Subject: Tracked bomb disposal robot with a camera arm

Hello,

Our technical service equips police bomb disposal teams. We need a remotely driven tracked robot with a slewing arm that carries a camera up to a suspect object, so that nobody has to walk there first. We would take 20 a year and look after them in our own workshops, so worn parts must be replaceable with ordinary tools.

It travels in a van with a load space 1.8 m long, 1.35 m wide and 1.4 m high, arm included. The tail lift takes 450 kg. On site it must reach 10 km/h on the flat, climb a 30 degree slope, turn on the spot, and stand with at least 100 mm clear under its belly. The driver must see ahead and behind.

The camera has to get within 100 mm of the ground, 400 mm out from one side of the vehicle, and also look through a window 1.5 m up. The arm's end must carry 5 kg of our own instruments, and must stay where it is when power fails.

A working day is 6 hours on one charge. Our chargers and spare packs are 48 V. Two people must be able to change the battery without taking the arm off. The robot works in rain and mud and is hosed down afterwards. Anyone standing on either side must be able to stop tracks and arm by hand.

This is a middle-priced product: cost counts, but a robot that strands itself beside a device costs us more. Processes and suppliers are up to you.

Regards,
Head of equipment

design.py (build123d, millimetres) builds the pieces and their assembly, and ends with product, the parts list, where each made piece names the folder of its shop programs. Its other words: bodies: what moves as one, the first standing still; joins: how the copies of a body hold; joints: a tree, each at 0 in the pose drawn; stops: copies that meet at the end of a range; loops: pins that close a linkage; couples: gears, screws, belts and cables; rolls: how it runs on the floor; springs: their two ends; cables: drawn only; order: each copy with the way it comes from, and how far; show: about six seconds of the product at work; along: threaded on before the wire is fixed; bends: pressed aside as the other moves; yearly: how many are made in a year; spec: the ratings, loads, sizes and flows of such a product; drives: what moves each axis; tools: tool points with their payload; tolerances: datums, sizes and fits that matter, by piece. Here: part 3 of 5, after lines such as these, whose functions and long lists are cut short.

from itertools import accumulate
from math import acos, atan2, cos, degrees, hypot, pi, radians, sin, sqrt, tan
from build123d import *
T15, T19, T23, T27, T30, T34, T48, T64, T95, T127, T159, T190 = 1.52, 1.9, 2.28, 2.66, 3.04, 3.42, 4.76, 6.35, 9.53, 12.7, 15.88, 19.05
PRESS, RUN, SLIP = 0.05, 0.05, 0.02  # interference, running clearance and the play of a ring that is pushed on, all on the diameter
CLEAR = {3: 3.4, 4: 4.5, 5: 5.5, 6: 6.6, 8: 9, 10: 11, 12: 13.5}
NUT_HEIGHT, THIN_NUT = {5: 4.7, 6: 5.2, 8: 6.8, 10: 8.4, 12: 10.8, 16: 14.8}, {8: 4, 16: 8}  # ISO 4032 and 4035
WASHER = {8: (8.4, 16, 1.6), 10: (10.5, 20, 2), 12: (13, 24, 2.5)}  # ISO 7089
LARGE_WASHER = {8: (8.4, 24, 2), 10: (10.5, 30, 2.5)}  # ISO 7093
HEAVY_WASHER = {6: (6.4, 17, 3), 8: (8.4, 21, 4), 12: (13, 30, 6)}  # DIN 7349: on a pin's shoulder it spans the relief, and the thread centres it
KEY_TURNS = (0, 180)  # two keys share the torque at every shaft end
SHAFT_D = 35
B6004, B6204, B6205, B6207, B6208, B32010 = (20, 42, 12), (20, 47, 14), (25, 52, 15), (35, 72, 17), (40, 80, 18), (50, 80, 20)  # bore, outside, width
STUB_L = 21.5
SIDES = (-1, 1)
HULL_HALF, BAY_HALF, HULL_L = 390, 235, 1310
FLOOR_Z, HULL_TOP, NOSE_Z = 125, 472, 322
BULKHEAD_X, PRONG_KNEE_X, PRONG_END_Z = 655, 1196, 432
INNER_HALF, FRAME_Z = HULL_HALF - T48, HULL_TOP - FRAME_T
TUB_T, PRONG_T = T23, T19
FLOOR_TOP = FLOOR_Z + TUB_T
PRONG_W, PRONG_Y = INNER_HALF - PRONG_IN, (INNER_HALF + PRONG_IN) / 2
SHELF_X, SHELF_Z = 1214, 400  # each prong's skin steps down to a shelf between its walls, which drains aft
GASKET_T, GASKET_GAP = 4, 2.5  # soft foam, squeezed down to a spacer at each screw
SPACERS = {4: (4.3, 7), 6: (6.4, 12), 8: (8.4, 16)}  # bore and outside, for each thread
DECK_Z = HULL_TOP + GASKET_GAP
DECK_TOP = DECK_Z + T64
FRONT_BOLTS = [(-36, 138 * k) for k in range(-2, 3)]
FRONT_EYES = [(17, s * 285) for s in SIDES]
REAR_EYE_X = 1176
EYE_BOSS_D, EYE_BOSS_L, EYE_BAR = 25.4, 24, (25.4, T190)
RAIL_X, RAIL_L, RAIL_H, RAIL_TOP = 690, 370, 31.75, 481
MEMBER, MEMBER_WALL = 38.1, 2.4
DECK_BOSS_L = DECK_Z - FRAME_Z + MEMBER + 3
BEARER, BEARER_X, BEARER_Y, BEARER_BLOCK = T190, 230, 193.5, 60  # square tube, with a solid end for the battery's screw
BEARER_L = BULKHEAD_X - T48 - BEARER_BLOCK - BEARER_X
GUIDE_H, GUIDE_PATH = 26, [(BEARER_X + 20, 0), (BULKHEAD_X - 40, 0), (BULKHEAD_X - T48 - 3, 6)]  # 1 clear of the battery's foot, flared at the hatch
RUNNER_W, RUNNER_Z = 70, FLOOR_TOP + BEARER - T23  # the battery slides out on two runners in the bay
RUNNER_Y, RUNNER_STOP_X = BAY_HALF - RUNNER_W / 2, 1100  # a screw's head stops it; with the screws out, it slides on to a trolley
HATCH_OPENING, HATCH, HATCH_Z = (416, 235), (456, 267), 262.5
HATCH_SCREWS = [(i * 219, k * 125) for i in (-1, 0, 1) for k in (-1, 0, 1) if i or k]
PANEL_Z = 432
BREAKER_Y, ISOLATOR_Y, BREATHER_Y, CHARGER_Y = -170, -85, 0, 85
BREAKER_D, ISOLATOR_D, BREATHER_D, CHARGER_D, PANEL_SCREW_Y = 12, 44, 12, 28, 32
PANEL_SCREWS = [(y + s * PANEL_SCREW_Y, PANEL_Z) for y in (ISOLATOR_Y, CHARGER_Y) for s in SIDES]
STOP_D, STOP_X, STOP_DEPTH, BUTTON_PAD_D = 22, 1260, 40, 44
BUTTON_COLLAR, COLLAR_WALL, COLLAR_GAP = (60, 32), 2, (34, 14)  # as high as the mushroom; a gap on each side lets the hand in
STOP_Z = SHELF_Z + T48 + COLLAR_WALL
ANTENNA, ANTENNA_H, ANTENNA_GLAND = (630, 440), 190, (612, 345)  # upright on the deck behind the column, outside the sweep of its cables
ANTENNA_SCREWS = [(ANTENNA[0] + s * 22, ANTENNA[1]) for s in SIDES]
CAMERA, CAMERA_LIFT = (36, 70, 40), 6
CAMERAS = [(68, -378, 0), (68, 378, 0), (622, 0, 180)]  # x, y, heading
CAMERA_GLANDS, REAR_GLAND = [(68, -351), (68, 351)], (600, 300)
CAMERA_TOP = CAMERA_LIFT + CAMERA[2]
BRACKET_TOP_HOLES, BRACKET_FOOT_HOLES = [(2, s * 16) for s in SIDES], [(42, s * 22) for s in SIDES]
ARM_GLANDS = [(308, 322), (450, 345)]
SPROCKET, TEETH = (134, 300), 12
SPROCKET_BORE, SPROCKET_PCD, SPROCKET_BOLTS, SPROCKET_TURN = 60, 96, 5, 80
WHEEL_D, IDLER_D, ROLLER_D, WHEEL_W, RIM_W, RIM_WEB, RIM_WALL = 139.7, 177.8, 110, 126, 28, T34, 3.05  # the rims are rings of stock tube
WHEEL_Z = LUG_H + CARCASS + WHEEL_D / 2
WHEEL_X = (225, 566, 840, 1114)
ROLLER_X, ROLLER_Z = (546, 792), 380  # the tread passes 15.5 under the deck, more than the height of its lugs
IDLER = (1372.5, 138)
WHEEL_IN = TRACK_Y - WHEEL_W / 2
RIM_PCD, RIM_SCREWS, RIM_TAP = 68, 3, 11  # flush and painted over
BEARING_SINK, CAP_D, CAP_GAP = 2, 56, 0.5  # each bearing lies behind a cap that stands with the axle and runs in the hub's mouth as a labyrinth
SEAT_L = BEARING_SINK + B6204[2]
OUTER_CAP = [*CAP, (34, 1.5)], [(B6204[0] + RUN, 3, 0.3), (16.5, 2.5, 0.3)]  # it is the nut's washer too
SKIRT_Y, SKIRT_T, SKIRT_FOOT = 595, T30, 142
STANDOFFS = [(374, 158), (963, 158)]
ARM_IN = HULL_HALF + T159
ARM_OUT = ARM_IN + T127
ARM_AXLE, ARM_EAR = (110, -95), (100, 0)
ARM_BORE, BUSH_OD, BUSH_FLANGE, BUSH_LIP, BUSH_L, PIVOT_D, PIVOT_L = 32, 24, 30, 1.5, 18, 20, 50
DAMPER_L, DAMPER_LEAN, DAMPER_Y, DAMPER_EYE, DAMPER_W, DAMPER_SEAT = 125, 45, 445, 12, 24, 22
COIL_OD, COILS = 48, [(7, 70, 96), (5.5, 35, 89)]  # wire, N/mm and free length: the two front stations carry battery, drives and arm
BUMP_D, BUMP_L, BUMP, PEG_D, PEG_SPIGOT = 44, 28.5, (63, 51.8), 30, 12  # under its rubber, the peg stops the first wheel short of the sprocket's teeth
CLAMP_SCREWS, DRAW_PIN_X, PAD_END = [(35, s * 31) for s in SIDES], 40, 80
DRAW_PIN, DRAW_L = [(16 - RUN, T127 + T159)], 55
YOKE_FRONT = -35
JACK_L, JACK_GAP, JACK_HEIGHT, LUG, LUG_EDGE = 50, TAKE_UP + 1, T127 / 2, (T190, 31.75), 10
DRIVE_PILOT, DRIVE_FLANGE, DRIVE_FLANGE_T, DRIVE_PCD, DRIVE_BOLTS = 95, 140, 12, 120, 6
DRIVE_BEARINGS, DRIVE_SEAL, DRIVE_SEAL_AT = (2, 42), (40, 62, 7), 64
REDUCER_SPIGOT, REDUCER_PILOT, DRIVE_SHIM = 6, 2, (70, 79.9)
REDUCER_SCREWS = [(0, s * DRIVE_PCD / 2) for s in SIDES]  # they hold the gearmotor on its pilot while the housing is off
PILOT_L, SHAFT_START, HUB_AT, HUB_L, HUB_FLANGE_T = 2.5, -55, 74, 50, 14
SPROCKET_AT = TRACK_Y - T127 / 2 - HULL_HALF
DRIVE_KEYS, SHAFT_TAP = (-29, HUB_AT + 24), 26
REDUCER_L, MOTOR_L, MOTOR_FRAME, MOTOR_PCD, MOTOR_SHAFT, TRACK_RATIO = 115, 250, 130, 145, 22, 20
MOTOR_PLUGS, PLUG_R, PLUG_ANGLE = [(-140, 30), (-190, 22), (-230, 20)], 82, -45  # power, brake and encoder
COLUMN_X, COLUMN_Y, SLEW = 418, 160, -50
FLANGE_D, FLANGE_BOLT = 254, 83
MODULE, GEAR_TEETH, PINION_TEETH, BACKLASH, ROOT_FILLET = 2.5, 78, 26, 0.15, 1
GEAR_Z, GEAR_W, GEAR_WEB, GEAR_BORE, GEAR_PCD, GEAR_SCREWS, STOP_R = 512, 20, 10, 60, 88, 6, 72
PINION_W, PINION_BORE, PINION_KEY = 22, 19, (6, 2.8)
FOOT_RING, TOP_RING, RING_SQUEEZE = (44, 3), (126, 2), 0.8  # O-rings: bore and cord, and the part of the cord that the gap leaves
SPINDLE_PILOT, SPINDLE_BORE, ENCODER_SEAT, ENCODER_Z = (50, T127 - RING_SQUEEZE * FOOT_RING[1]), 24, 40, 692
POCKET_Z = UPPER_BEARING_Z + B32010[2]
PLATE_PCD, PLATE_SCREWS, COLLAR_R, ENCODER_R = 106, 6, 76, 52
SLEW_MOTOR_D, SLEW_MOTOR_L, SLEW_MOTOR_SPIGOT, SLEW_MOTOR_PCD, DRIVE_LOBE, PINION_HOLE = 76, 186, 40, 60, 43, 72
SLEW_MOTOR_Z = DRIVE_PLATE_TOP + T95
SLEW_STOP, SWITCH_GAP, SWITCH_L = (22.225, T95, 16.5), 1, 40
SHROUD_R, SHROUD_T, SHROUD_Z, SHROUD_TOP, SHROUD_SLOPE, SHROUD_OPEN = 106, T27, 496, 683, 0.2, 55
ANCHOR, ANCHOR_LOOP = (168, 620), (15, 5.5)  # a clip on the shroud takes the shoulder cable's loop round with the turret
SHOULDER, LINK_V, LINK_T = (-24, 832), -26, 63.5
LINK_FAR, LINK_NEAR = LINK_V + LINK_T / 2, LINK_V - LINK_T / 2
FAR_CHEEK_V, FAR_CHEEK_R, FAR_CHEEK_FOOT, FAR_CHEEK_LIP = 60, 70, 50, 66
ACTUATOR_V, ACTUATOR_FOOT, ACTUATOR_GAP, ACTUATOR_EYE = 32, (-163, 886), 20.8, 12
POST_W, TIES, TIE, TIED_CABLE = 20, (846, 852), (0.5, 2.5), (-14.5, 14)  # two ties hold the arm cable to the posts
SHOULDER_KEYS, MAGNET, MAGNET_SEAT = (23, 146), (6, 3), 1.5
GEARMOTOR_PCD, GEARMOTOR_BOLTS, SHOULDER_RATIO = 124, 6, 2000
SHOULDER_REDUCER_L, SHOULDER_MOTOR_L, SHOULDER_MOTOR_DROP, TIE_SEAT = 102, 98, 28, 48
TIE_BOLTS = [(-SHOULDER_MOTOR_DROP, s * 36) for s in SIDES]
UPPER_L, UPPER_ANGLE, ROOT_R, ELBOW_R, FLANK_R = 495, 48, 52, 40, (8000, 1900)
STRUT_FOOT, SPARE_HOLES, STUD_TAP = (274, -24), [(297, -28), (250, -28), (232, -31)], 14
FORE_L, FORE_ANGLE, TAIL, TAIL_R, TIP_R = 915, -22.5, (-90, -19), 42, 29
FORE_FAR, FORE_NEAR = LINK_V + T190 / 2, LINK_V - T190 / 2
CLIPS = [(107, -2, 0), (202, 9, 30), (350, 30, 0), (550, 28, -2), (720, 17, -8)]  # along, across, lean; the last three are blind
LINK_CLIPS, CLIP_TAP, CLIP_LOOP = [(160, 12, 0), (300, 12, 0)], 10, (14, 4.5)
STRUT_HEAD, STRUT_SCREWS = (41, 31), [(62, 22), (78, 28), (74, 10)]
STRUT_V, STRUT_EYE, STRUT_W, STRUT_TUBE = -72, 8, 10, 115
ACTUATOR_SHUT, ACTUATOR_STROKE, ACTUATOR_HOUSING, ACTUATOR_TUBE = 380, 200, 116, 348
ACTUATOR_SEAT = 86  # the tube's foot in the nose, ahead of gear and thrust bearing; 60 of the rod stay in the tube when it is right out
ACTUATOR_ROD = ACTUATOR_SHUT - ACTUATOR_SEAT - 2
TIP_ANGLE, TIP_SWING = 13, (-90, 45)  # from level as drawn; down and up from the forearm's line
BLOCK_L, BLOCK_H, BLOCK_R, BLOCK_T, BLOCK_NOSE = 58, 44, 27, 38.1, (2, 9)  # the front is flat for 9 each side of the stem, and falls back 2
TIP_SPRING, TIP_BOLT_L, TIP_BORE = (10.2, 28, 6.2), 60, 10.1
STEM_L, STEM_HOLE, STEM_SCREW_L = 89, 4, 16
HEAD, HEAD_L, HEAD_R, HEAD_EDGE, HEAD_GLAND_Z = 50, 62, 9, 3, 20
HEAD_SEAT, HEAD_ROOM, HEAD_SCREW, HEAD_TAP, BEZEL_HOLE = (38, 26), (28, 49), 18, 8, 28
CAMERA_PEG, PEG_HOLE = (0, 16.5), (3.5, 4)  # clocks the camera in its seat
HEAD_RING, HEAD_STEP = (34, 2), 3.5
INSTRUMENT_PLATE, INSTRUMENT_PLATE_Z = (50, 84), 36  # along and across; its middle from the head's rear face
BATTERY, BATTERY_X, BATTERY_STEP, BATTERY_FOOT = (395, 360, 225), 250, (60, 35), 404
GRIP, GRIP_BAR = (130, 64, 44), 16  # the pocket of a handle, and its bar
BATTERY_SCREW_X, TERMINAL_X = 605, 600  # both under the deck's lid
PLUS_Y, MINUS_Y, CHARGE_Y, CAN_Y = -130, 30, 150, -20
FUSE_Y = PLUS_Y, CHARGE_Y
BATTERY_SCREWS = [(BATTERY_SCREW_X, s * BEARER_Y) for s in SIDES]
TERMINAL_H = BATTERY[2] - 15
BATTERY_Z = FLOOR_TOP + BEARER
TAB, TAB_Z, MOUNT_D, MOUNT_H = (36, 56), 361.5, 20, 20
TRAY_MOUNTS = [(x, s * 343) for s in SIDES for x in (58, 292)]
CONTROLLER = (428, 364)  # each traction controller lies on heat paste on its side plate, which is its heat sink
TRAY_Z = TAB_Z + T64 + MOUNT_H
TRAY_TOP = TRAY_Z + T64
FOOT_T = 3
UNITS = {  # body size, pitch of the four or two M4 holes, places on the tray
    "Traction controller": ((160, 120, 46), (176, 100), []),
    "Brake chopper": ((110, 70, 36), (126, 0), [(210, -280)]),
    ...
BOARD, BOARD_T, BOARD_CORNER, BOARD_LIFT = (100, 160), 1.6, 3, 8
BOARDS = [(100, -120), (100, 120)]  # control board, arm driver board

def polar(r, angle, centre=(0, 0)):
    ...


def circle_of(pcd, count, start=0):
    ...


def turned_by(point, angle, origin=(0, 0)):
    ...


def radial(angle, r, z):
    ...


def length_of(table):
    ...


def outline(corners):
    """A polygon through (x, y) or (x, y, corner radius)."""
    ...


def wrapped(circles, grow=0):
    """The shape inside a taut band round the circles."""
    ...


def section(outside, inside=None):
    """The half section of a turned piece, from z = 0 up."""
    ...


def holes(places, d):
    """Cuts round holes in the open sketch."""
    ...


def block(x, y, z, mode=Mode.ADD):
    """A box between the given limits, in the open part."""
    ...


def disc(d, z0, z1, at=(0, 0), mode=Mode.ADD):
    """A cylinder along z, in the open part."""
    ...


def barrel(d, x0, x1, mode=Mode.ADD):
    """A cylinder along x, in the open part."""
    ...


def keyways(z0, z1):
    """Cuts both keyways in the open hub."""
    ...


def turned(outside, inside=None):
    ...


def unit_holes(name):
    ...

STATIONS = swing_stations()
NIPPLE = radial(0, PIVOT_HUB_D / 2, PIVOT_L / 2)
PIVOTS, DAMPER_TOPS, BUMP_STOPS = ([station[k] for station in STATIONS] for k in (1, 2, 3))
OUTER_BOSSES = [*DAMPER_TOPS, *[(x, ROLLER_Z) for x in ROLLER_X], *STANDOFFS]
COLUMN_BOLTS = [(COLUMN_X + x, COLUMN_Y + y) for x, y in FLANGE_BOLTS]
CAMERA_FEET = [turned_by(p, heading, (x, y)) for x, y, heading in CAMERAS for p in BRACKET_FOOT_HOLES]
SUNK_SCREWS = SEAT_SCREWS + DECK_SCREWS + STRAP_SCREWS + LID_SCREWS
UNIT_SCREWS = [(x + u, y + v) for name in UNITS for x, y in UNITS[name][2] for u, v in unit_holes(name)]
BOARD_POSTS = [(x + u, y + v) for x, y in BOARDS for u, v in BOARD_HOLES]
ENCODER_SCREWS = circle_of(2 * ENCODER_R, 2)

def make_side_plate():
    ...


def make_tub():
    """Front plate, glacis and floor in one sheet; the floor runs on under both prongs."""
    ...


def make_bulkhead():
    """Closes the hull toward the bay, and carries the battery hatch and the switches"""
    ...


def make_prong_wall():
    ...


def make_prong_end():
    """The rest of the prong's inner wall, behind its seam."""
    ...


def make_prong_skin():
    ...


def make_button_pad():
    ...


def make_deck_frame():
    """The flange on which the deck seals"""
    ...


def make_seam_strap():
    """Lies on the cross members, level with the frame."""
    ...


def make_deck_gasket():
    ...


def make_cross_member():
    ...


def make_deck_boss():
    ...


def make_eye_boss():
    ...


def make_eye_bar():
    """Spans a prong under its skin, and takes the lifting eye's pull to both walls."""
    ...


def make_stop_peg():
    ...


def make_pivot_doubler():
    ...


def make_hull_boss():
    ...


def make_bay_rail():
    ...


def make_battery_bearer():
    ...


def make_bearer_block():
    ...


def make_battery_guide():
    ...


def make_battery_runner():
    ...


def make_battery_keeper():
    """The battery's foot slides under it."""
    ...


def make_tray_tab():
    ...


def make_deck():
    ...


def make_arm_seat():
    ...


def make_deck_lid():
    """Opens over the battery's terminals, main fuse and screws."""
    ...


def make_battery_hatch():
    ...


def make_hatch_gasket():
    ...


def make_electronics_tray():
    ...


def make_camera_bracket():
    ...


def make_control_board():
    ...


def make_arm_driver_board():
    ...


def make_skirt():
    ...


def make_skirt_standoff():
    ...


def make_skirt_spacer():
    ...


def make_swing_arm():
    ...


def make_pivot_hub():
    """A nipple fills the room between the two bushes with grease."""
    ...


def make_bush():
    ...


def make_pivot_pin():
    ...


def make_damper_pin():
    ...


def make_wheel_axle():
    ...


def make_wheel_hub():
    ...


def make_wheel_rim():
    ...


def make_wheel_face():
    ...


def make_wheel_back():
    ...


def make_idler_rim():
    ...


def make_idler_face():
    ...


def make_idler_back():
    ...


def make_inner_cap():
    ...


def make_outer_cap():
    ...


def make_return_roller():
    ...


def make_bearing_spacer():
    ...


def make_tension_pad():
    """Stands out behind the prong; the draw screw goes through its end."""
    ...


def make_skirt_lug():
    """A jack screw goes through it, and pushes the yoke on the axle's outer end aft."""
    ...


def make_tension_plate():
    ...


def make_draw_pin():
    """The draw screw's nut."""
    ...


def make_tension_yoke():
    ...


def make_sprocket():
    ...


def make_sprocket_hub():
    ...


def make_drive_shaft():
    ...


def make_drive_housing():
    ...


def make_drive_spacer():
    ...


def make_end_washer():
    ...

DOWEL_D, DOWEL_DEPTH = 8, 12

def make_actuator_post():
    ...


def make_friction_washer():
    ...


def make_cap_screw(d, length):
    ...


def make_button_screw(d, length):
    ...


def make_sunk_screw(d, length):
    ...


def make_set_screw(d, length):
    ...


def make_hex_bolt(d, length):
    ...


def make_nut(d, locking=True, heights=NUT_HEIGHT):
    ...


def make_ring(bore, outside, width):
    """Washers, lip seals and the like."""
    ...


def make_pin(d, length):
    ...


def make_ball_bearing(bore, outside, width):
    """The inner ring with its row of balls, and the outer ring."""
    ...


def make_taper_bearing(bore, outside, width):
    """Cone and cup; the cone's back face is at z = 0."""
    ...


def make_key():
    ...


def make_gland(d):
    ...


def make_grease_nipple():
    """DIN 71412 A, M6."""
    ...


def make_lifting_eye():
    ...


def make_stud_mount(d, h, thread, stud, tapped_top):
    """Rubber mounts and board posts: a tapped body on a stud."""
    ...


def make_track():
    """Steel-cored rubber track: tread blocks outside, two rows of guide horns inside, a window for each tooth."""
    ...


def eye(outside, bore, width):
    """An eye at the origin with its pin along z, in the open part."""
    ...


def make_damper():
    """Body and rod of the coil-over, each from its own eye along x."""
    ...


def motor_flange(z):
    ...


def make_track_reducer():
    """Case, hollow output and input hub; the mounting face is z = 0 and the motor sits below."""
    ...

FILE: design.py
def make_track_motor():
    """Stator with brake and encoder, and rotor; the flange face is z = 0."""
    with BuildPart() as stator:
        disc(109.95, 0, 3.5)
        extrude(motor_flange(-12), 12)
        with BuildSketch(Plane.XY.offset(-12)):
            RegularPolygon(62, 8, major_radius=False, rotation=22.5)
        extrude(amount=-150)
        disc(118, 38 - MOTOR_L, -162)  # brake
        disc(96, -MOTOR_L, 38 - MOTOR_L)  # encoder
        for z, d in MOTOR_PLUGS:
            with Locations(radial(PLUG_ANGLE, PLUG_R - 20, z)):
                Cylinder(d / 2, 40)
        disc(72, -150, -30, mode=Mode.SUBTRACT)
        disc(MOTOR_SHAFT + RUN, 10 - MOTOR_L, 3.5, mode=Mode.SUBTRACT)
        for at in circle_of(MOTOR_PCD, 4):
            disc(CLEAR[8], -12, 0, at, Mode.SUBTRACT)
    with BuildPart() as rotor:
        disc(MOTOR_SHAFT, 12 - MOTOR_L, 47)
        block((0, MOTOR_SHAFT / 2 + 2.5), (-3, 3), (10, 44))
        disc(70, -149.9, -30.1)
    return stator.part, rotor.part


def make_slew_gearmotor():
    """Case and keyed output shaft; the flange face is z = 0."""
    end = GEAR_Z - 1 - SLEW_MOTOR_Z
    with BuildPart() as case:
        disc(SLEW_MOTOR_SPIGOT - 0.05, -4, 0)
        for d, z0, z1 in ((SLEW_MOTOR_D, 0, 40), (SLEW_MOTOR_D - 4, 40, 44), (SLEW_MOTOR_D, 44, 80), (68, 80, SLEW_MOTOR_L - 8), (50, SLEW_MOTOR_L - 8, SLEW_MOTOR_L)):
            disc(d, z0, z1)
        add(Pos(0, 0, 14) * make_ring(SLEW_MOTOR_D - 2, SLEW_MOTOR_D, 1.5), mode=Mode.SUBTRACT)  # the seam between its flange and the first stage
        for at in circle_of(SLEW_MOTOR_D, 4, 60):
            disc(7, 0, 80, at)  # ribs over the tie bolts
        with Locations(radial(90, 38, 28)):
            Cylinder(7, 16)
        disc(25.05, -4, 30, mode=Mode.SUBTRACT)
        for at in circle_of(SLEW_MOTOR_PCD, 4, 45):
            disc(6, 0, 14, at, Mode.SUBTRACT)
    with BuildPart() as shaft:
        disc(25, end + PINION_W, 29.9)
        disc(PINION_BORE - 0.02, end + 0.5, end + PINION_W)
        block((0, PINION_BORE / 2 + PINION_KEY[1] - 0.3), (-PINION_KEY[0] / 2, PINION_KEY[0] / 2), (end + 2, end + PINION_W - 2))
        disc(8, end, end + 18, mode=Mode.SUBTRACT)
    return case.part, shaft.part


def make_slew_encoder():
    """Stator on two legs, from the pocket's floor, and its hollow rotor."""
    z = ENCODER_Z - POCKET_Z
    with BuildPart() as stator:
        with BuildSketch(Plane.XY.offset(z)):
            Circle(40)
            SlotCenterToCenter(2 * ENCODER_R, 12)
            holes([(0, 0)], 52.1)
        extrude(amount=14)
        for at in ENCODER_SCREWS:
            disc(10, 0, z, at)
            disc(CLEAR[4], 0, z + 14, at, Mode.SUBTRACT)
    with BuildPart() as rotor:
        disc(52, z - 2, z + 14)
        disc(ENCODER_SEAT + 0.06, z - 2, z + 14, mode=Mode.SUBTRACT)
    return stator.part, rotor.part


def make_shoulder_reducer():
    """Case, hollow output and input hub; the flange face is z = 0 and the input lies toward -x."""
    end, centre = SHOULDER_REDUCER_L, (-SHOULDER_MOTOR_DROP, 0)
    with BuildPart() as case:
        disc(2 * FAR_CHEEK_R - 2, 0, 12)
        disc(106, 12, end)
        disc(60, 0, 70, mode=Mode.SUBTRACT)
        disc(80, 59.95, 70, mode=Mode.SUBTRACT)
        disc(32, 70, end, centre, Mode.SUBTRACT)
        disc(40, 70, 80, centre, Mode.SUBTRACT)
        for at in circle_of(GEARMOTOR_PCD, GEARMOTOR_BOLTS, 30):
            disc(CLEAR[8], 0, 12, at, Mode.SUBTRACT)
        for at in TIE_BOLTS:
            disc(6, end - 16, end, at, Mode.SUBTRACT)
    with BuildPart() as output:
        disc(59.95, 1, 60)
        disc(78, 60, 69.95)
        disc(SHAFT_D, 1, 56, mode=Mode.SUBTRACT)
        keyways(1, 56)
    with BuildPart() as hub:
        disc(39, 70.05, 79.95, centre)
        disc(31.95, 79.95, end - 4, centre)
        disc(14, end - 28, end, centre, Mode.SUBTRACT)
        block((centre[0], centre[0] + 9.3), (-2.5, 2.5), (end - 28, end), Mode.SUBTRACT)
    return case.part, output.part, hub.part


SHOULDER_PLUG = Plane((*polar(68, 112), 10), x_dir=(*polar(1, 22), 0), z_dir=(*polar(1, 112), 0))


def make_shoulder_motor():
    """Stator with its brake and plug, and rotor; the flange face is z = 0, and two tie bolts hold it."""
    with BuildPart() as stator:
        revolve(section([(112, 22, 3), (126, SHOULDER_MOTOR_L - 22, 5)]), Axis.Z)
        disc(31.97, -3, 0)
        with Locations(SHOULDER_PLUG):
            Box(22, 16, 16)
            with Locations((0, 0, -10)):
                Cylinder(6, 10)
        disc(14.05, -3, SHOULDER_MOTOR_L - 6, mode=Mode.SUBTRACT)
        disc(52, 20, 80, mode=Mode.SUBTRACT)
        for _, y in TIE_BOLTS:
            disc(CLEAR[6], 0, TIE_SEAT, (0, y), Mode.SUBTRACT)
            disc(11, TIE_SEAT, SHOULDER_MOTOR_L, (0, y), Mode.SUBTRACT)
    with BuildPart() as rotor:
        disc(14, -26, SHOULDER_MOTOR_L - 8)
        disc(50, 20.1, 79.9)
        block((0, 9), (-2.5, 2.5), (-24, -6))
    return stator.part, rotor.part


def make_actuator():
    """Gear housing with its crosswise motor, outer tube, and rod; x runs from the foot's eye, the rod's from its own."""
    with BuildPart() as housing:
        block((0, 26), (-13, 13), (-10, 10))
        extrude(Pos(0, 0, -22) * outline([(24, -24, 4), (84, -24, 4), (84, 8), (ACTUATOR_HOUSING, 8), (ACTUATOR_HOUSING, 32, 6), (40, 32, 10), (24, 14, 4)]), 44)
        barrel(42, 80, ACTUATOR_HOUSING)  # the nose that holds the tube
        block((28, 86), (-27, -23), (-18, 18))  # the cover's lip
        for y in (17, 29):
            block((86, ACTUATOR_HOUSING - 2), (y - 1, y + 1), (-24, 24))  # ribs
        revolve(section([(44, 30, 0), (57, 96, 2), (22, 4, 1)]).moved(Pos(56, 23, -14)), Axis((56, 23, 0), (0, 0, 1)))
        for at, z in (((92, 23), 22), ((108, 23), 22), ((36, -14), 22), ((74, -16), 22), ((35, 23), 112), ((77, 23), 112)):
            disc(6, z - 1, z + 2.5, at)  # screw heads on gear case and motor
        barrel(36, ACTUATOR_SEAT, ACTUATOR_HOUSING, Mode.SUBTRACT)
        eye(26, ACTUATOR_EYE, 20)
    with BuildPart() as tube:
        barrel(36, ACTUATOR_SEAT, ACTUATOR_TUBE)
        block((ACTUATOR_HOUSING, ACTUATOR_TUBE), (0, 26), (-10, 10))
        with Locations(Plane((288, 29, 0), z_dir=(0, 1, 0))):
            Cylinder(7, 8)
        barrel(20.05, ACTUATOR_SEAT, ACTUATOR_TUBE, Mode.SUBTRACT)
    with BuildPart() as rod:
        barrel(20, -ACTUATOR_ROD, -4)
        barrel(26, -30, -16)
        eye(26, ACTUATOR_EYE, 20)
    return housing.part, tube.part, rod.part


def make_gas_spring():
    """Cylinder and rod, each from its own eye along x."""
    with BuildPart() as cylinder:
        barrel(9, 0, 14)
        barrel(18, 14, STRUT_TUBE)
        barrel(8.05, 24, STRUT_TUBE, Mode.SUBTRACT)
        eye(16, STRUT_EYE, STRUT_W)
    with BuildPart() as rod:
        barrel(8, 0, 180)
        eye(16, STRUT_EYE, STRUT_W)
    return cylinder.part, rod.part


def make_deck_camera():
    """Camera and lamp in one case, looking toward -x."""
    with BuildPart() as piece:
        with Locations((0, 0, CAMERA_LIFT + CAMERA[2] / 2)):
            Box(*CAMERA)
        fillet(piece.edges().filter_by(Axis.Y).group_by(Axis.X)[-1], 6)
        with Locations([Plane((-CAMERA[0] / 2, s * 17, CAMERA_TOP - 15), z_dir=(1, 0, 0)) for s in SIDES]):
            Cylinder(11, 6, mode=Mode.SUBTRACT)
        for at in BRACKET_TOP_HOLES:
            disc(5, CAMERA_TOP - 10, CAMERA_TOP, at, Mode.SUBTRACT)
    return piece.part


def make_head_camera():
    with BuildPart() as piece:
        disc(HEAD_SEAT[0] - 0.1, 0, HEAD_SEAT[1] - HEAD_STEP)
        disc(HEAD_SEAT[0] - 2 * RING_SQUEEZE * HEAD_RING[1], 0, HEAD_SEAT[1])
        disc(BEZEL_HOLE - 1, 0, HEAD_SEAT[1] + 3)
        disc(PEG_HOLE[0] - 0.1, 1 - PEG_HOLE[1], 0, CAMERA_PEG)
        disc(18, HEAD_SEAT[1] + 2, HEAD_SEAT[1] + 3, mode=Mode.SUBTRACT)
    return piece.part


def make_cable_clip(loop):
    """loop: its distance from the screw, and its outside radius."""
    with BuildPart() as piece:
        block((-6, 6), (-6, loop[0]), (0, 1.5))
        with Locations(Plane((0, *loop), z_dir=(1, 0, 0))):
            Cylinder(loop[1], 12)
            Cylinder(loop[1] - 1.3, 12, mode=Mode.SUBTRACT)
        disc(CLEAR[5], 0, 1.5, mode=Mode.SUBTRACT)
    return piece.part


def make_cable_tie():
    """Round both posts and the arm cable."""
    half_u, half_v = POST_W / 2, ACTUATOR_GAP / 2 + T95
    band = [(half_u, -half_v, 0.1), (half_u, half_v, 0.1), (-half_u, half_v, 0.1), (*TIED_CABLE, 4.6), (-half_u, -half_v, 0.1)]
    with BuildPart() as piece:
        with BuildSketch():
            add(wrapped(band, TIE[0]))
            add(wrapped(band, -0.08), mode=Mode.SUBTRACT)
        extrude(amount=TIE[1])
    return piece.part


def make_inline_connector():
    return turned([(12, 6, 1), (20, 14, 1), (17, 4), (22, 22, 2), (13, 8, 1)], [(9.5, 54, 0)])


def make_battery():
    """One handle in the rear face draws it out; by the two in the top, two people lift it off the trolley."""
    length, width, height = BATTERY
    grips = [Plane((length, 0, height / 2), x_dir=(0, 1, 0), z_dir=(1, 0, 0)), *[Plane.XY.offset(height).shift_origin((length / 2, s * width / 3, height)) for s in SIDES]]
    with BuildPart() as piece:
        block((0, length), (-BATTERY_FOOT / 2, BATTERY_FOOT / 2), (0, FOOT_T))
        chamfer(piece.edges().filter_by(Axis.Z).group_by(Axis.X)[0], 4)
        block((0, length), (-width / 2, width / 2), (0, height))
        chamfer(piece.edges().filter_by(Axis.Y).group_by(Axis.Z)[0], 1.5)
        block((length - BATTERY_STEP[0], length), (-width / 2, width / 2), (height - BATTERY_STEP[1], height), Mode.SUBTRACT)
        with Locations(grips):
            Box(*GRIP, align=(Align.CENTER, Align.CENTER, Align.MAX), mode=Mode.SUBTRACT)
            with Locations((0, 0, -GRIP_BAR / 2 - 1)):
                Cylinder(GRIP_BAR / 2, GRIP[0], rotation=(0, 90, 0))
        for y, d in ((PLUS_Y, 22), (MINUS_Y, 22), (CHARGE_Y, 16), (CAN_Y, 14)):
            disc(d, height - BATTERY_STEP[1], TERMINAL_H, (TERMINAL_X - BATTERY_X, y))
        for y in FUSE_Y:
            disc(8, TERMINAL_H - 14, TERMINAL_H, (TERMINAL_X - BATTERY_X, y), Mode.SUBTRACT)
        for x, y in BATTERY_SCREWS:
            disc(CLEAR[8], 0, FOOT_T, (x - BATTERY_X, y), Mode.SUBTRACT)
    return piece.part


def make_terminal_fuse():
    """A cube fuse and its stud, on a bar that is screwed to the battery's terminal."""
    with BuildPart() as piece:
        block((-10, 10), (-42, 10), (0, FOOT_T))
        block((-10, 10), (-41, -19), (0, 18))
        disc(12, 18, 30, (0, -30))
        disc(CLEAR[8], 0, FOOT_T, mode=Mode.SUBTRACT)
    return piece.part


def make_unit(name, fins=0, studs=()):
    """A cased unit on a flanged foot, with cooling fins or terminal studs on top."""
    (length, width, height), (along, across), _ = UNITS[name]
    with BuildPart() as piece:
        with BuildSketch():
            RectangleRounded(max(length, along + 10), max(width, across + 10), 3)
            holes(unit_holes(name), CLEAR[4])
        extrude(amount=FOOT_T)
        with BuildSketch():
            RectangleRounded(length, width, 3)
        extrude(amount=height)
        if fins:
            with Locations((0, 0, height)), GridLocations(0, width / (fins + 1), 1, fins):
                Box(length, width / (fins + 1) / 2, 12, mode=Mode.SUBTRACT)
        for at in studs:
            disc(10, height, height + 8, at)
    return piece.part


def make_panel_part(body, depth, knob, flanged=False):
    """A switch, socket or breather that goes into the hull from outside; knob: the turned table of what shows."""
    with BuildPart() as piece:
        revolve(section(knob), Axis.Z)
        disc(body, -depth, 0)
        if flanged:
            with BuildSketch():
                RectangleRounded(2 * PANEL_SCREW_Y + 12, body + 8, 5)
                holes([(s * PANEL_SCREW_Y, 0) for s in SIDES], CLEAR[4])
            extrude(amount=FOOT_T)
    return piece.part


def make_button_collar():
    (d, height), (gap, depth) = BUTTON_COLLAR, COLLAR_GAP
    with BuildPart() as piece:
        revolve(section([(d, height)], [(STOP_D + 0.3, COLLAR_WALL, 0), (d - 2 * COLLAR_WALL, height - COLLAR_WALL, 0)]), Axis.Z)
        block((-gap / 2, gap / 2), (-d, d), (height - depth, height), Mode.SUBTRACT)
    return piece.part


def make_antenna():
    with BuildPart() as piece:
        revolve(section([(28, 20, 2), (16, 40, 2), (10, ANTENNA_H - 60, 2)]), Axis.Z)
        with BuildSketch():
            SlotOverall(62, 28)
            holes([(x - ANTENNA[0], 0) for x, _ in ANTENNA_SCREWS], CLEAR[4])
        extrude(amount=FOOT_T)
    return piece.part


def make_fan():
    """Frame and hub; the blades are left out"""
    depth, size, _ = UNITS["Fan"][0]
    with BuildPart() as piece:
        add(make_unit("Fan"))
        with Locations((0, 0, size / 2)):
            barrel(size - 6, -depth, depth, Mode.SUBTRACT)
            barrel(size / 2, -depth / 2, depth / 2)
            for turn in (45, 135):
                Box(3, size - 4, 3, rotation=(turn, 0, 0))
    return piece.part


# ================================================================ places
def place(origin, z_dir, x_dir=(1, 0, 0)):
    return Plane(origin, x_dir=x_dir, z_dir=z_dir).location


def outward(side, at, y, turn=0):
    """At (x, z) on one side, y from the centre plane, with its own z pointing out."""
    return place((at[0], side * y, at[1]), (0, side, 0), (cos(radians(turn)), 0, sin(radians(turn))))


def inward(side, at, y):
    return place((at[0], side * y, at[1]), (0, -side, 0))


def upright(side, at, y, t, way=1):
    """A plate t thick that stands on one side with its inner face y from the centre plane; way -1 turns it end for end."""
    return place((at[0], side * (y + t * (side == way)), at[1]), (0, -way, 0), (way, 0, 0))


def down(x, y, z):
    return place((x, y, z), (0, 0, -1))


def panel(y, z, x=BULKHEAD_X):
    return place((x, y, z), (1, 0, 0), (0, 1, 0))


TURRET = Location((COLUMN_X, COLUMN_Y, 0), (0, 0, SLEW))
FLIP = Rot(180, 0, 0)


def near(at, v, angle=0):
    """At (u, z) in the arm's plane, with its own z toward the viewer and its x at the angle above level."""
    return TURRET * place((at[0], v, at[1]), (0, -1, 0), (cos(radians(angle)), 0, sin(radians(angle))))


def far(at, v, angle=0):
    return near(at, v, angle) * FLIP


def bearing_of(a, b):
    return degrees(atan2(b[1] - a[1], b[0] - a[0]))


ELBOW = polar(UPPER_L, UPPER_ANGLE, SHOULDER)
TIP = polar(FORE_L, FORE_ANGLE, ELBOW)
ROD_END, STRUT_TOP = (turned_by(p, FORE_ANGLE, ELBOW) for p in (TAIL, STRUT_HEAD))
STRUT_BOTTOM = turned_by(STRUT_FOOT, UPPER_ANGLE, SHOULDER)
ACTUATOR_ANGLE, STRUT_ANGLE = bearing_of(ACTUATOR_FOOT, ROD_END), bearing_of(STRUT_BOTTOM, STRUT_TOP)
ACTUATOR_L = hypot(ROD_END[0] - ACTUATOR_FOOT[0], ROD_END[1] - ACTUATOR_FOOT[1])
POST_V = ACTUATOR_V - ACTUATOR_GAP / 2, ACTUATOR_V + ACTUATOR_GAP / 2 + T95  # the faces toward the far side
STEM_PLACE = near(TIP, LINK_V, TIP_ANGLE) * place((BLOCK_L, 0, 0), (1, 0, 0), (0, 1, 0))
HEAD_PLACE = STEM_PLACE * Pos(0, 0, STEM_L)
INSTRUMENT_PLACE = HEAD_PLACE * place((-HEAD / 2, 0, INSTRUMENT_PLATE_Z), (-1, 0, 0), (0, 0, 1))
ELBOW_CAP_PLACE = far(ELBOW, LINK_FAR, UPPER_ANGLE)
SWINGS = [(side, *station, (x, WHEEL_Z)) for side in SIDES for station, x in zip(STATIONS, WHEEL_X)]
EARS = [(side, (pivot[0] + way * ARM_EAR[0], pivot[1])) for side, way, pivot, *_ in SWINGS]
AXLES = [*[(swing[0], swing[-1]) for swing in SWINGS], *[(side, IDLER) for side in SIDES], *[(side, (x, ROLLER_Z)) for side in SIDES for x in ROLLER_X]]
WHEEL_PLACES = [outward(side, at, WHEEL_IN) for side, at in AXLES]
HUB_PLACES = [outward(side, pivot, ARM_IN, -90) for side, _, pivot, *_ in SWINGS]
DAMPER_EYES = EARS + [(side, top) for side, _, _, top, *_ in SWINGS]

DAMPER_PLACES = [place((top[0], side * DAMPER_Y, top[1]), (0, -1, 0), (ear[0] - top[0], 0, ear[1] - top[1])) for (side, _, _, top, *_), (_, ear) in zip(SWINGS, EARS)]
FRONT_DAMPERS, REAR_DAMPERS = (DAMPER_PLACES[k:k + 2] + DAMPER_PLACES[k + 4:k + 6] for k in (0, 2))
ROD_PLACE, COIL_PLACE = Location((DAMPER_L, 0, 0), (0, 0, 180)), place((DAMPER_SEAT, 0, 0), (1, 0, 0), (0, 1, 0))
DRIVES = [outward(side, SPROCKET, HULL_HALF) for side in SIDES]
MOTORS = [outward(side, SPROCKET, INNER_HALF - REDUCER_L, -90 * (side > 0)) for side in SIDES]  # both with their plugs down and aft
SHOULDER_DRIVE = far(SHOULDER, FAR_CHEEK_V + T190, 90)
SHOULDER_MOTOR = SHOULDER_DRIVE * Pos(-SHOULDER_MOTOR_DROP, 0, SHOULDER_REDUCER_L)
SHAFTS = [outward(side, SPROCKET, HULL_HALF, SPROCKET_TURN) for side in SIDES]
SKIRT_LUGS = [inward(side, (IDLER[0] + YOKE_FRONT - JACK_GAP, IDLER[1]), SKIRT_Y) for side in SIDES]
JACKS = [at * place((JACK_GAP - JACK_L, 0, JACK_HEIGHT), (-1, 0, 0), (0, 0, 1)) for at in SKIRT_LUGS]
RIM_ENDS = down(0, 0, RIM_W), Pos(0, 0, WHEEL_W - RIM_W)
SKIRT_BOLTS = [(side, at) for side in SIDES for at in (*STANDOFFS, (ROLLER_X[0], ROLLER_Z), IDLER)]
CAMERA_PLACES = [Location((x, y, DECK_TOP), (0, 0, heading)) for x, y, heading in CAMERAS]
CONTROLLER_PLACES = [place((CONTROLLER[0], side * INNER_HALF, CONTROLLER[1]), (0, -side, 0), (-1, 0, 0)) for side in SIDES]
CONNECTOR = TURRET * place((-277, 60, 640), (0.4, 0, 0.92), (0, 1, 0))
ANCHOR_PLACE = TURRET * place((*polar(SHROUD_R, ANCHOR[0]), ANCHOR[1]), (*polar(1, ANCHOR[0]), 0), (0, 0, 1))
PINION_TURN = 180 + 180 / PINION_TEETH + SLEW * GEAR_TEETH / PINION_TEETH


def on_forearm(at):
    return turned_by(at, FORE_ANGLE, ELBOW)


def on_link(at):
    return turned_by(at, UPPER_ANGLE, SHOULDER)


CLIP_PLACES = [*[far(on_link((x, y)), LINK_FAR, UPPER_ANGLE + 180 + lean) for x, y, lean in LINK_CLIPS],
               *[far(on_forearm((x, y)), FORE_FAR, FORE_ANGLE + 180 + lean) for x, y, lean in CLIPS]]


def on_tray(name):
    return [Pos(x, y, TRAY_TOP) for x, y in UNITS[name][2]]


if __name__ == "__main__":
    side_plate, prong_wall, prong_skin, member, rail = make_side_plate(), make_prong_wall(), make_prong_skin(), make_cross_member(), make_bay_rail()
    deck_boss, eye_boss, hull_boss, bearer, tab = make_deck_boss(), make_eye_boss(), make_hull_boss(), make_battery_bearer(), make_tray_tab()
    eye_bar, peg, keeper, skirt_lug, doubler = make_eye_bar(), make_stop_peg(), make_battery_keeper(), make_skirt_lug(), make_pivot_doubler()
    prong_end, button_pad, bearer_block, guide, runner = make_prong_end(), make_button_pad(), make_bearer_block(), make_battery_guide(), make_battery_runner()
    pad, draw_pin, tension_plate, yoke = make_tension_pad(), make_draw_pin(), make_tension_plate(), make_tension_yoke()
    skirt, standoff, skirt_spacer, track = make_skirt(), make_skirt_standoff(), make_skirt_spacer(), make_track()
    swing_arm, pivot_hub, pivot_pin, damper_pin, bush = make_swing_arm(), make_pivot_hub(), make_pivot_pin(), make_damper_pin(), make_bush()
    axle, wheel_hub, wheel_rim, idler_rim = make_wheel_axle(), make_wheel_hub(), make_wheel_rim(), make_idler_rim()
    wheel_face, wheel_back, idler_face, idler_back = make_wheel_face(), make_wheel_back(), make_idler_face(), make_idler_back()
    inner_cap, outer_cap, drive_spacer, nipple, tie = make_inner_cap(), make_outer_cap(), make_drive_spacer(), make_grease_nipple(), make_cable_tie()
    roller, spacer, post = make_return_roller(), make_bearing_spacer(), make_actuator_post()
    sprocket, sprocket_hub, drive_shaft, housing, end_washer = make_sprocket(), make_sprocket_hub(), make_drive_shaft(), make_drive_housing(), make_end_washer()
    bracket, camera, lifting_eye, key, clip = make_camera_bracket(), make_deck_camera(), make_lifting_eye(), make_key(), make_cable_clip(CLIP_LOOP)
    damper, reducer, motor, actuator, gas_spring = make_damper(), make_track_reducer(), make_track_motor(), make_actuator(), make_gas_spring()
    slew_motor, encoder, shoulder_reducer, shoulder_motor = make_slew_gearmotor(), make_slew_encoder(), make_shoulder_reducer(), make_shoulder_motor()
    b6004, b6204, b6205, b6207, b6208 = (make_ball_bearing(*size) for size in (B6004, B6204, B6205, B6207, B6208))
    b32010, drive_seal, dowel, switch = make_taper_bearing(*B32010), make_ring(*DRIVE_SEAL), make_pin(DOWEL_D, 24), make_pin(8, SWITCH_L)
    rear_damper, friction_washer, magnet = make_damper(), make_friction_washer(), turned([(*MAGNET, 0.2)])
    coil, rear_coil = (make_ring(COIL_OD - 2 * wire_d, COIL_OD, DAMPER_L - 2 * DAMPER_SEAT) for wire_d, *_ in COILS)  # the coils' envelopes
    stop_button, button_collar, stem_screw = make_panel_part(STOP_D, STOP_DEPTH, [(30, 8), (20, 8), (40, 14, 4)]), make_button_collar(), make_set_screw(6, STEM_SCREW_L)
    bump_stop, mount, board_post = make_ring(PEG_D, BUMP_D, BUMP_L), make_stud_mount(MOUNT_D, MOUNT_H, 6, 10, 8), make_stud_mount(5.5, BOARD_LIFT, 3, 6, 6)
    controller = make_unit("Traction controller", studs=[(66, 22 * k) for k in range(-2, 3)])
    gland = {d: make_gland(d) for d in (12, 16)}
    locknut = {d: make_nut(d) for d in (6, 8, 10, 12, 16)}
    washer = {d: make_ring(*WASHER[d]) for d in WASHER}
    large_washer = {d: make_ring(*LARGE_WASHER[d]) for d in LARGE_WASHER}
    heavy_washer = {d: make_ring(*HEAVY_WASHER[d]) for d in HEAVY_WASHER}
    thin_nut = {d: make_nut(d, False, THIN_NUT) for d in THIN_NUT}
    gasket_spacer = {d: make_ring(*SPACERS[d], GASKET_GAP) for d in SPACERS}
    drive_shim, short_dowel = make_ring(*DRIVE_SHIM, T48 + DRIVE_BEARINGS[0] - REDUCER_SPIGOT), make_pin(DOWEL_D, 16)
    guard_nut, jack_screw, clamp_bolt, front_bolt = make_nut(5, False), make_set_screw(8, JACK_L), make_hex_bolt(12, 30), make_hex_bolt(8, 30)
    cap = {size: make_cap_screw(*size) for size in ((3, 6), (4, 10), (4, 12), (4, 40), (6, 12), (6, 16), (6, 20), (6, 60), (8, 10), (8, 12), (8, 16), (8, 20),
                                                    (8, 25), (8, 30), (8, 40), (8, DRAW_L), (10, 25), (10, 35), (12, 25))}
    button = {size: make_button_screw(*size) for size in ((4, 8), (5, 8), (5, 10), (5, 20), (8, 16), (8, 30), (10, 20), (10, TIP_BOLT_L))}
    sunk = {size: make_sunk_screw(*size) for size in ((3, 10), (4, 12), (4, 16), (6, 16), (8, 25))}

    assembly = Compound(children=[
        # hull weldment
        Location() * make_tub(),  # Tub-1
        *[upright(s, (0, 0), INNER_HALF, T48) * side_plate for s in SIDES],  # Side plate
        panel(0, 0, BULKHEAD_X - T48) * make_bulkhead(),  # Bulkhead-1
        *[upright(s, (0, 0), BAY_HALF, PRONG_T) * prong_wall for s in SIDES],  # Prong wall
        *[upright(s, (0, 0), BAY_HALF, PRONG_T) * prong_end for s in SIDES],  # Prong end
        *[Pos(0, s * PRONG_Y, 0) * prong_skin for s in SIDES],  # Prong skin
        *[Pos(STOP_X, s * PRONG_Y, SHELF_Z) * button_pad for s in SIDES],  # Button pad
        Pos(0, 0, FRAME_Z) * make_deck_frame(),  # Deck frame-1
        *[Pos(COLUMN_X + s * FLANGE_BOLT, 0, FRAME_Z - MEMBER / 2) * member for s in SIDES],  # Cross member
        *[Pos(x, y, DECK_Z - DECK_BOSS_L) * deck_boss for x, y in COLUMN_BOLTS],  # Deck boss
        *[Pos(x, y, DECK_Z - EYE_BOSS_L) * eye_boss for x, y in FRONT_EYES],  # Eye boss
        *[Pos(REAR_EYE_X, s * PRONG_Y, HULL_TOP - PRONG_T - EYE_BAR[1] / 2) * eye_bar for s in SIDES],  # Eye bar
        *[inward(s, at, HULL_HALF) * hull_boss for s in SIDES for at in PIVOTS],  # Hull boss
        *[outward(s, at, INNER_HALF) * hull_boss for s in SIDES for at in OUTER_BOSSES],  # Hull boss
        *[upright(s, pivot, INNER_HALF - T34, T34, way) * doubler for s, way, pivot, *_ in SWINGS],  # Pivot doubler
        *[outward(s, at, INNER_HALF - T34) * peg for s in SIDES for at in BUMP_STOPS],  # Stop peg
        *[Pos(RAIL_X + RAIL_L / 2, s * (BAY_HALF - T64 / 2), RAIL_TOP - RAIL_H / 2) * rail for s in SIDES],  # Bay rail
        *[Pos(BEARER_X, s * BEARER_Y, FLOOR_TOP + BEARER / 2) * bearer for s in SIDES],  # Battery bearer
        *[Pos(BEARER_X + BEARER_L, s * BEARER_Y, FLOOR_TOP) * bearer_block for s in SIDES],  # Bearer block
        *[place((0, s * (BEARER_Y + BEARER / 2), FLOOR_TOP + GUIDE_H / 2), (0, s, 0)) * guide for s in SIDES],  # Battery guide
        *[Pos(0, s * RUNNER_Y, 0) * runner for s in SIDES],  # Battery runner
        *[upright(s, (BATTERY_X, BATTERY_Z), BEARER_Y - T95 / 2, T95) * keeper for s in SIDES],  # Battery keeper
        *[Location((x, y, TAB_Z), (0, 0, 180 * (y < 0))) * tab for x, y in TRAY_MOUNTS],  # Tray tab
        *[upright(s, IDLER, HULL_HALF, T127) * pad for s in SIDES],  # Tension pad
        *[at * skirt_lug for at in SKIRT_LUGS],  # Skirt lug
        # deck
        Pos(0, 0, HULL_TOP - (GASKET_T - GASKET_GAP) / 2) * make_deck_gasket(),  # Deck gasket-1
        Pos(0, 0, FRAME_Z) * make_seam_strap(),  # Seam strap-1
        *[Pos(x, y, HULL_TOP) * gasket_spacer[8] for x, y in FRONT_BOLTS],  # Front spacer
        *[Pos(x, y, HULL_TOP) * gasket_spacer[6] for x, y in SUNK_SCREWS],  # Deck spacer
        Pos(0, 0, DECK_Z) * make_arm_seat(),  # Arm seat-1
        Pos(0, 0, DECK_Z) * make_deck(),  # Deck-1
        Pos(0, 0, DECK_Z) * make_deck_lid(),  # Deck lid-1
        *[Pos(x, y, DECK_TOP) * washer[8] for x, y in FRONT_BOLTS],  # Front washer
        *[Pos(x, y, DECK_TOP + WASHER[8][2]) * front_bolt for x, y in FRONT_BOLTS],  # Front bolt
        *[down(x, y, FRAME_Z) * locknut[8] for x, y in FRONT_BOLTS],  # Front nut
        *[Pos(x, y, DECK_TOP) * sunk[6, 16] for x, y in SUNK_SCREWS],  # Deck screw
        *[Location((x, y, DECK_TOP), (0, 0, 90)) * lifting_eye for x, y in FRONT_EYES],  # Lifting eye
        *[Pos(REAR_EYE_X, s * PRONG_Y, HULL_TOP) * lifting_eye for s in SIDES],  # Lifting eye
        *[at * bracket for at in CAMERA_PLACES],  # Camera bracket
        *[at * camera for at in CAMERA_PLACES],  # Deck camera
        *[at * Pos(x, y, CAMERA_TOP + T23) * button[5, 10] for at in CAMERA_PLACES for x, y in BRACKET_TOP_HOLES],  # Camera screw
        *[Pos(x, y, DECK_TOP + T23) * button[5, 8] for x, y in CAMERA_FEET],  # Bracket screw
        *[down(x, y, DECK_Z) * gland[12] for x, y in CAMERA_GLANDS],  # Small gland
        *[Pos(x, y, DECK_TOP) * gland[12] for x, y in (REAR_GLAND, ANTENNA_GLAND)],  # Small gland
        *[Pos(x, y, DECK_TOP) * gland[16] for x, y in ARM_GLANDS],  # Large gland
        # electrics
        Pos(BATTERY_X, 0, BATTERY_Z) * make_battery(),  # Battery-1
        *[Pos(x, y, BATTERY_Z + FOOT_T) * cap[8, 16] for x, y in BATTERY_SCREWS],  # Battery screw
        *[Pos(RUNNER_STOP_X, s * RUNNER_Y, BATTERY_Z) * cap[8, 16] for s in SIDES],  # Runner screw
        *[down(RUNNER_STOP_X, s * RUNNER_Y, RUNNER_Z) * locknut[8] for s in SIDES],  # Runner nut
        Pos(TERMINAL_X, PLUS_Y, BATTERY_Z + TERMINAL_H) * make_terminal_fuse(),  # Main fuse-1
        Pos(TERMINAL_X, CHARGE_Y, BATTERY_Z + TERMINAL_H) * make_terminal_fuse(),  # Charging fuse-1
        *[Pos(TERMINAL_X, y, BATTERY_Z + TERMINAL_H + FOOT_T) * cap[8, 12] for y in FUSE_Y],  # Terminal screw
        *[panel(y, HATCH_Z + z) * gasket_spacer[4] for y, z in HATCH_SCREWS],  # Hatch spacer
        panel(0, HATCH_Z, BULKHEAD_X - (GASKET_T - GASKET_GAP) / 2) * make_hatch_gasket(),  # Hatch gasket-1
        panel(0, HATCH_Z, BULKHEAD_X + GASKET_GAP) * make_battery_hatch(),  # Battery hatch-1
        *[panel(y, HATCH_Z + z, BULKHEAD_X + GASKET_GAP + T48) * cap[4, 12] for y, z in HATCH_SCREWS],  # Hatch screw
        *[Pos(STOP_X, s * PRONG_Y, SHELF_Z + T48) * button_collar for s in SIDES],  # Button collar
        *[Pos(STOP_X, s * PRONG_Y, STOP_Z) * stop_button for s in SIDES],  # Stop button
        panel(BREAKER_Y, PANEL_Z) * make_panel_part(BREAKER_D, 30, [(18, 4), (13, 12, 3)]),  # Breaker-1
        panel(ISOLATOR_Y, PANEL_Z) * make_panel_part(ISOLATOR_D, 36, [(44, 14, 2), (30, 18, 3)], True),  # Isolator-1
        panel(CHARGER_Y, PANEL_Z) * make_panel_part(CHARGER_D, 26, [(32, 10), (36, 12, 2)], True),  # Charging socket-1
        panel(BREATHER_Y, PANEL_Z) * make_panel_part(BREATHER_D, 10, [(17, 6, 1)]),  # Breather-1
        Pos(*ANTENNA, DECK_TOP) * make_antenna(),  # Antenna-1
        *[panel(y, z, BULKHEAD_X + FOOT_T) * button[4, 8] for y, z in PANEL_SCREWS],  # Panel screw
        *[Pos(x, y, DECK_TOP + FOOT_T) * button[4, 8] for x, y in ANTENNA_SCREWS],  # Panel screw
        *[Pos(x, y, TAB_Z + T64) * mount for x, y in TRAY_MOUNTS],  # Rubber mount
        Pos(0, 0, TRAY_Z) * make_electronics_tray(),  # Electronics tray-1
        *[Pos(x, y, TRAY_TOP) * cap[6, 12] for x, y in TRAY_MOUNTS],  # Tray screw
        *[at * controller for at in CONTROLLER_PLACES],  # Traction controller
        *[at * Pos(x, y, FOOT_T) * button[4, 8] for at in CONTROLLER_PLACES for x, y in unit_holes("Traction controller")],  # Controller screw
        on_tray("Brake chopper")[0] * make_unit("Brake chopper", fins=6),  # Brake chopper-1
        on_tray("Fan")[0] * make_fan(),  # Fan-1
        on_tray("Arm converter")[0] * make_unit("Arm converter", fins=7),  # Arm converter-1
        on_tray("Logic converter")[0] * make_unit("Logic converter", fins=5),  # Logic converter-1
        on_tray("Radio")[0] * make_unit("Radio", fins=6),  # Radio-1
        on_tray("Video encoder")[0] * make_unit("Video encoder"),  # Video encoder-1
        on_tray("Contactor")[0] * make_unit("Contactor", studs=[(-14, 0), (14, 0)]),  # Contactor-1
        on_tray("Precharge resistor")[0] * make_unit("Precharge resistor"),  # Precharge resistor-1
        on_tray("Dump resistor")[0] * make_unit("Dump resistor"),  # Dump resistor-1
        on_tray("Fuse block")[0] * make_unit("Fuse block", studs=[(0, 24 * k - 36) for k in range(4)]),  # Fuse block-1
        on_tray("Return bar")[0] * make_unit("Return bar", studs=[(0, 20 * k - 30) for k in range(4)]),  # Return bar-1
        *[Pos(x, y, TRAY_TOP + FOOT_T) * cap[4, 10] for x, y in UNIT_SCREWS],  # Unit screw
        *[Pos(x, y, TRAY_TOP) * board_post for x, y in BOARD_POSTS],  # Board post
        Pos(*BOARDS[0], TRAY_TOP + BOARD_LIFT) * make_control_board(),  # Control board-1
        Pos(*BOARDS[1], TRAY_TOP + BOARD_LIFT) * make_arm_driver_board(),  # Arm driver board-1
        *[Pos(x, y, TRAY_TOP + BOARD_LIFT + BOARD_T) * cap[3, 6] for x, y in BOARD_POSTS],  # Board screw
        # track drives
        *[at * Pos(0, 0, -PILOT_L) * housing for at in DRIVES],  # Drive housing
        *[at * Pos(x, y, DRIVE_FLANGE_T) * cap[8, 30] for at in DRIVES for x, y in circle_of(DRIVE_PCD, DRIVE_BOLTS)],  # Housing screw
        *[at * Pos(0, 0, z) * b6208[0] for at in DRIVES for z in DRIVE_BEARINGS],  # Drive bearing inner
        *[at * Pos(0, 0, z) * b6208[1] for at in DRIVES for z in DRIVE_BEARINGS],  # Drive bearing outer
        *[at * Pos(0, 0, DRIVE_BEARINGS[0] + B6208[2]) * drive_spacer for at in DRIVES],  # Drive spacer
        *[at * Pos(0, 0, REDUCER_SPIGOT - T48) * drive_shim for at in DRIVES],  # Drive shim
        *[at * Pos(0, 0, DRIVE_SEAL_AT) * drive_seal for at in DRIVES],  # Drive seal
        *[at * Pos(0, 0, SHAFT_START) * drive_shaft for at in SHAFTS],  # Drive shaft
        *[at * Location((0, 0, z), (0, 0, turn)) * key for at in SHAFTS for turn in KEY_TURNS for z in DRIVE_KEYS],  # Key
        *[at * Pos(0, 0, HUB_AT) * sprocket_hub for at in SHAFTS],  # Sprocket hub
        *[at * Pos(0, 0, SPROCKET_AT) * sprocket for at in SHAFTS],  # Sprocket
        *[at * Pos(x, y, SPROCKET_AT + T127) * washer[10] for at in SHAFTS for x, y in circle_of(SPROCKET_PCD, SPROCKET_BOLTS)],  # Sprocket washer
        *[at * Pos(x, y, SPROCKET_AT + T127 + WASHER[10][2]) * cap[10, 25] for at in SHAFTS for x, y in circle_of(SPROCKET_PCD, SPROCKET_BOLTS)],  # Sprocket bolt
        *[at * Pos(0, 0, HUB_AT + HUB_L) * end_washer for at in SHAFTS],  # End washer
        *[at * Pos(0, 0, HUB_AT + HUB_L + T48) * cap[12, 25] for at in SHAFTS],  # End screw
        *[at * Pos(0, 0, -T48) * reducer[0] for at in DRIVES],  # Reducer case
        *[at * Pos(x, y) * cap[6, 16] for at in DRIVES for x, y in REDUCER_SCREWS],  # Gearmotor screw
        *[at * Pos(0, 0, -T48) * reducer[1] for at in SHAFTS],  # Reducer output
        *[at * Pos(0, 0, REDUCER_L) * reducer[2] for at in MOTORS],  # Reducer input
        *[at * motor[0] for at in MOTORS],  # Motor stator
        *[at * motor[1] for at in MOTORS],  # Motor rotor
        *[at * down(x, y, -12) * cap[8, 25] for at in MOTORS for x, y in circle_of(MOTOR_PCD, 4)],  # Motor screw
        # suspension
        *[outward(s, pivot, HULL_HALF - STUB_L) * pivot_pin for s, _, pivot, *_ in SWINGS],  # Pivot pin
        *[upright(s, pivot, ARM_IN, T127, way) * swing_arm for s, way, pivot, *_ in SWINGS],  # Swing arm
        *[at * pivot_hub for at in HUB_PLACES],  # Pivot hub
        *[at * NIPPLE.location * nipple for at in HUB_PLACES],  # Grease nipple
        *[at * bush for s, _, pivot, *_ in SWINGS for at in (outward(s, pivot, ARM_IN - BUSH_LIP), inward(s, pivot, ARM_IN + PIVOT_L + BUSH_LIP))],  # Bush
        *[outward(s, pivot, ARM_IN + PIVOT_L + BUSH_LIP + 0.1) * heavy_washer[12] for s, _, pivot, *_ in SWINGS],  # Pivot washer
        *[outward(s, pivot, ARM_IN + PIVOT_L + BUSH_LIP + 0.1 + HEAVY_WASHER[12][2]) * locknut[12] for s, _, pivot, *_ in SWINGS],  # Pivot nut
        *[outward(s, at, ARM_OUT - STUB_L) * damper_pin for s, at in DAMPER_EYES],  # Damper pin
        *[outward(s, at, DAMPER_Y + DAMPER_W / 2 + 0.1) * heavy_washer[8] for s, at in DAMPER_EYES],  # Damper washer
        *[outward(s, at, DAMPER_Y + DAMPER_W / 2 + 0.1 + HEAVY_WASHER[8][2]) * locknut[8] for s, at in DAMPER_EYES],  # Damper nut
        *[at * damper[0] for at in FRONT_DAMPERS],  # Damper body
        *[at * ROD_PLACE * damper[1] for at in FRONT_DAMPERS],  # Damper rod
        *[at * COIL_PLACE * coil for at in FRONT_DAMPERS],  # Damper spring
        *[at * rear_damper[0] for at in REAR_DAMPERS],  # Rear damper body
        *[at * ROD_PLACE * rear_damper[1] for at in REAR_DAMPERS],  # Rear damper rod
        *[at * COIL_PLACE * rear_coil for at in REAR_DAMPERS],  # Rear damper spring
        *[outward(s, at, HULL_HALF) * bump_stop for s in SIDES for at in BUMP_STOPS],  # Bump stop
        # wheels: eight road wheels, two idlers, four return rollers
        *[outward(s, at, ARM_OUT - STUB_L) * axle for s, at in AXLES],  # Wheel axle
        *[inward(s, at, ARM_IN) * thin_nut[16] for s, at in AXLES[:8] + EARS],  # Stub nut
        *[at * wheel_hub for at in WHEEL_PLACES[:10]],  # Wheel hub
        *[at * end * wheel_rim for at in WHEEL_PLACES[:8] for end in RIM_ENDS],  # Wheel rim
        *[at * end * Pos(0, 0, RIM_W - RIM_WEB) * wheel_face for at in WHEEL_PLACES[:8] for end in RIM_ENDS],  # Wheel face
        *[at * end * wheel_back for at in WHEEL_PLACES[:8] for end in RIM_ENDS],  # Wheel back
        *[at * end * idler_rim for at in WHEEL_PLACES[8:10] for end in RIM_ENDS],  # Idler rim
        *[at * end * Pos(0, 0, RIM_W - RIM_WEB) * idler_face for at in WHEEL_PLACES[8:10] for end in RIM_ENDS],  # Idler face
        *[at * end * idler_back for at in WHEEL_PLACES[8:10] for end in RIM_ENDS],  # Idler back
        *[at * end * Pos(x, y, RIM_W) * sunk[4, 12] for at in WHEEL_PLACES[:10] for end in RIM_ENDS for x, y in circle_of(RIM_PCD, RIM_SCREWS)],  # Rim screw
        *[at * roller for at in WHEEL_PLACES[10:]],  # Return roller

        *[at * Pos(0, 0, z) * b6204[0] for at in WHEEL_PLACES for z in (BEARING_SINK, WHEEL_W - SEAT_L)],  # Wheel bearing inner
        *[at * Pos(0, 0, z) * b6204[1] for at in WHEEL_PLACES for z in (BEARING_SINK, WHEEL_W - SEAT_L)],  # Wheel bearing outer
        *[at * Pos(0, 0, SEAT_L) * spacer for at in WHEEL_PLACES],  # Bearing spacer
        *[at * down(0, 0, BEARING_SINK) * inner_cap for at in WHEEL_PLACES],  # Inner cap
        *[at * Pos(0, 0, WHEEL_W - BEARING_SINK) * outer_cap for at in WHEEL_PLACES],  # Outer cap
        *[at * Pos(0, 0, WHEEL_W - BEARING_SINK + length_of(OUTER_CAP[0])) * locknut[16] for at in WHEEL_PLACES],  # Wheel nut
        # tensioners, tracks and skirts
        *[upright(s, IDLER, HULL_HALF + T127, T159) * tension_plate for s in SIDES],  # Tension plate
        *[outward(s, (IDLER[0] + DRAW_PIN_X, IDLER[1]), HULL_HALF) * draw_pin for s in SIDES],  # Draw pin
        *[panel(s * (HULL_HALF + T127 / 2), IDLER[1], IDLER[0] + PAD_END) * cap[8, DRAW_L] for s in SIDES],  # Draw screw
        *[inward(s, (IDLER[0] + x, IDLER[1] + z), HULL_HALF) * washer[12] for s in SIDES for x, z in CLAMP_SCREWS],  # Clamp washer
        *[inward(s, (IDLER[0] + x, IDLER[1] + z), HULL_HALF - WASHER[12][2]) * clamp_bolt for s in SIDES for x, z in CLAMP_SCREWS],  # Clamp bolt
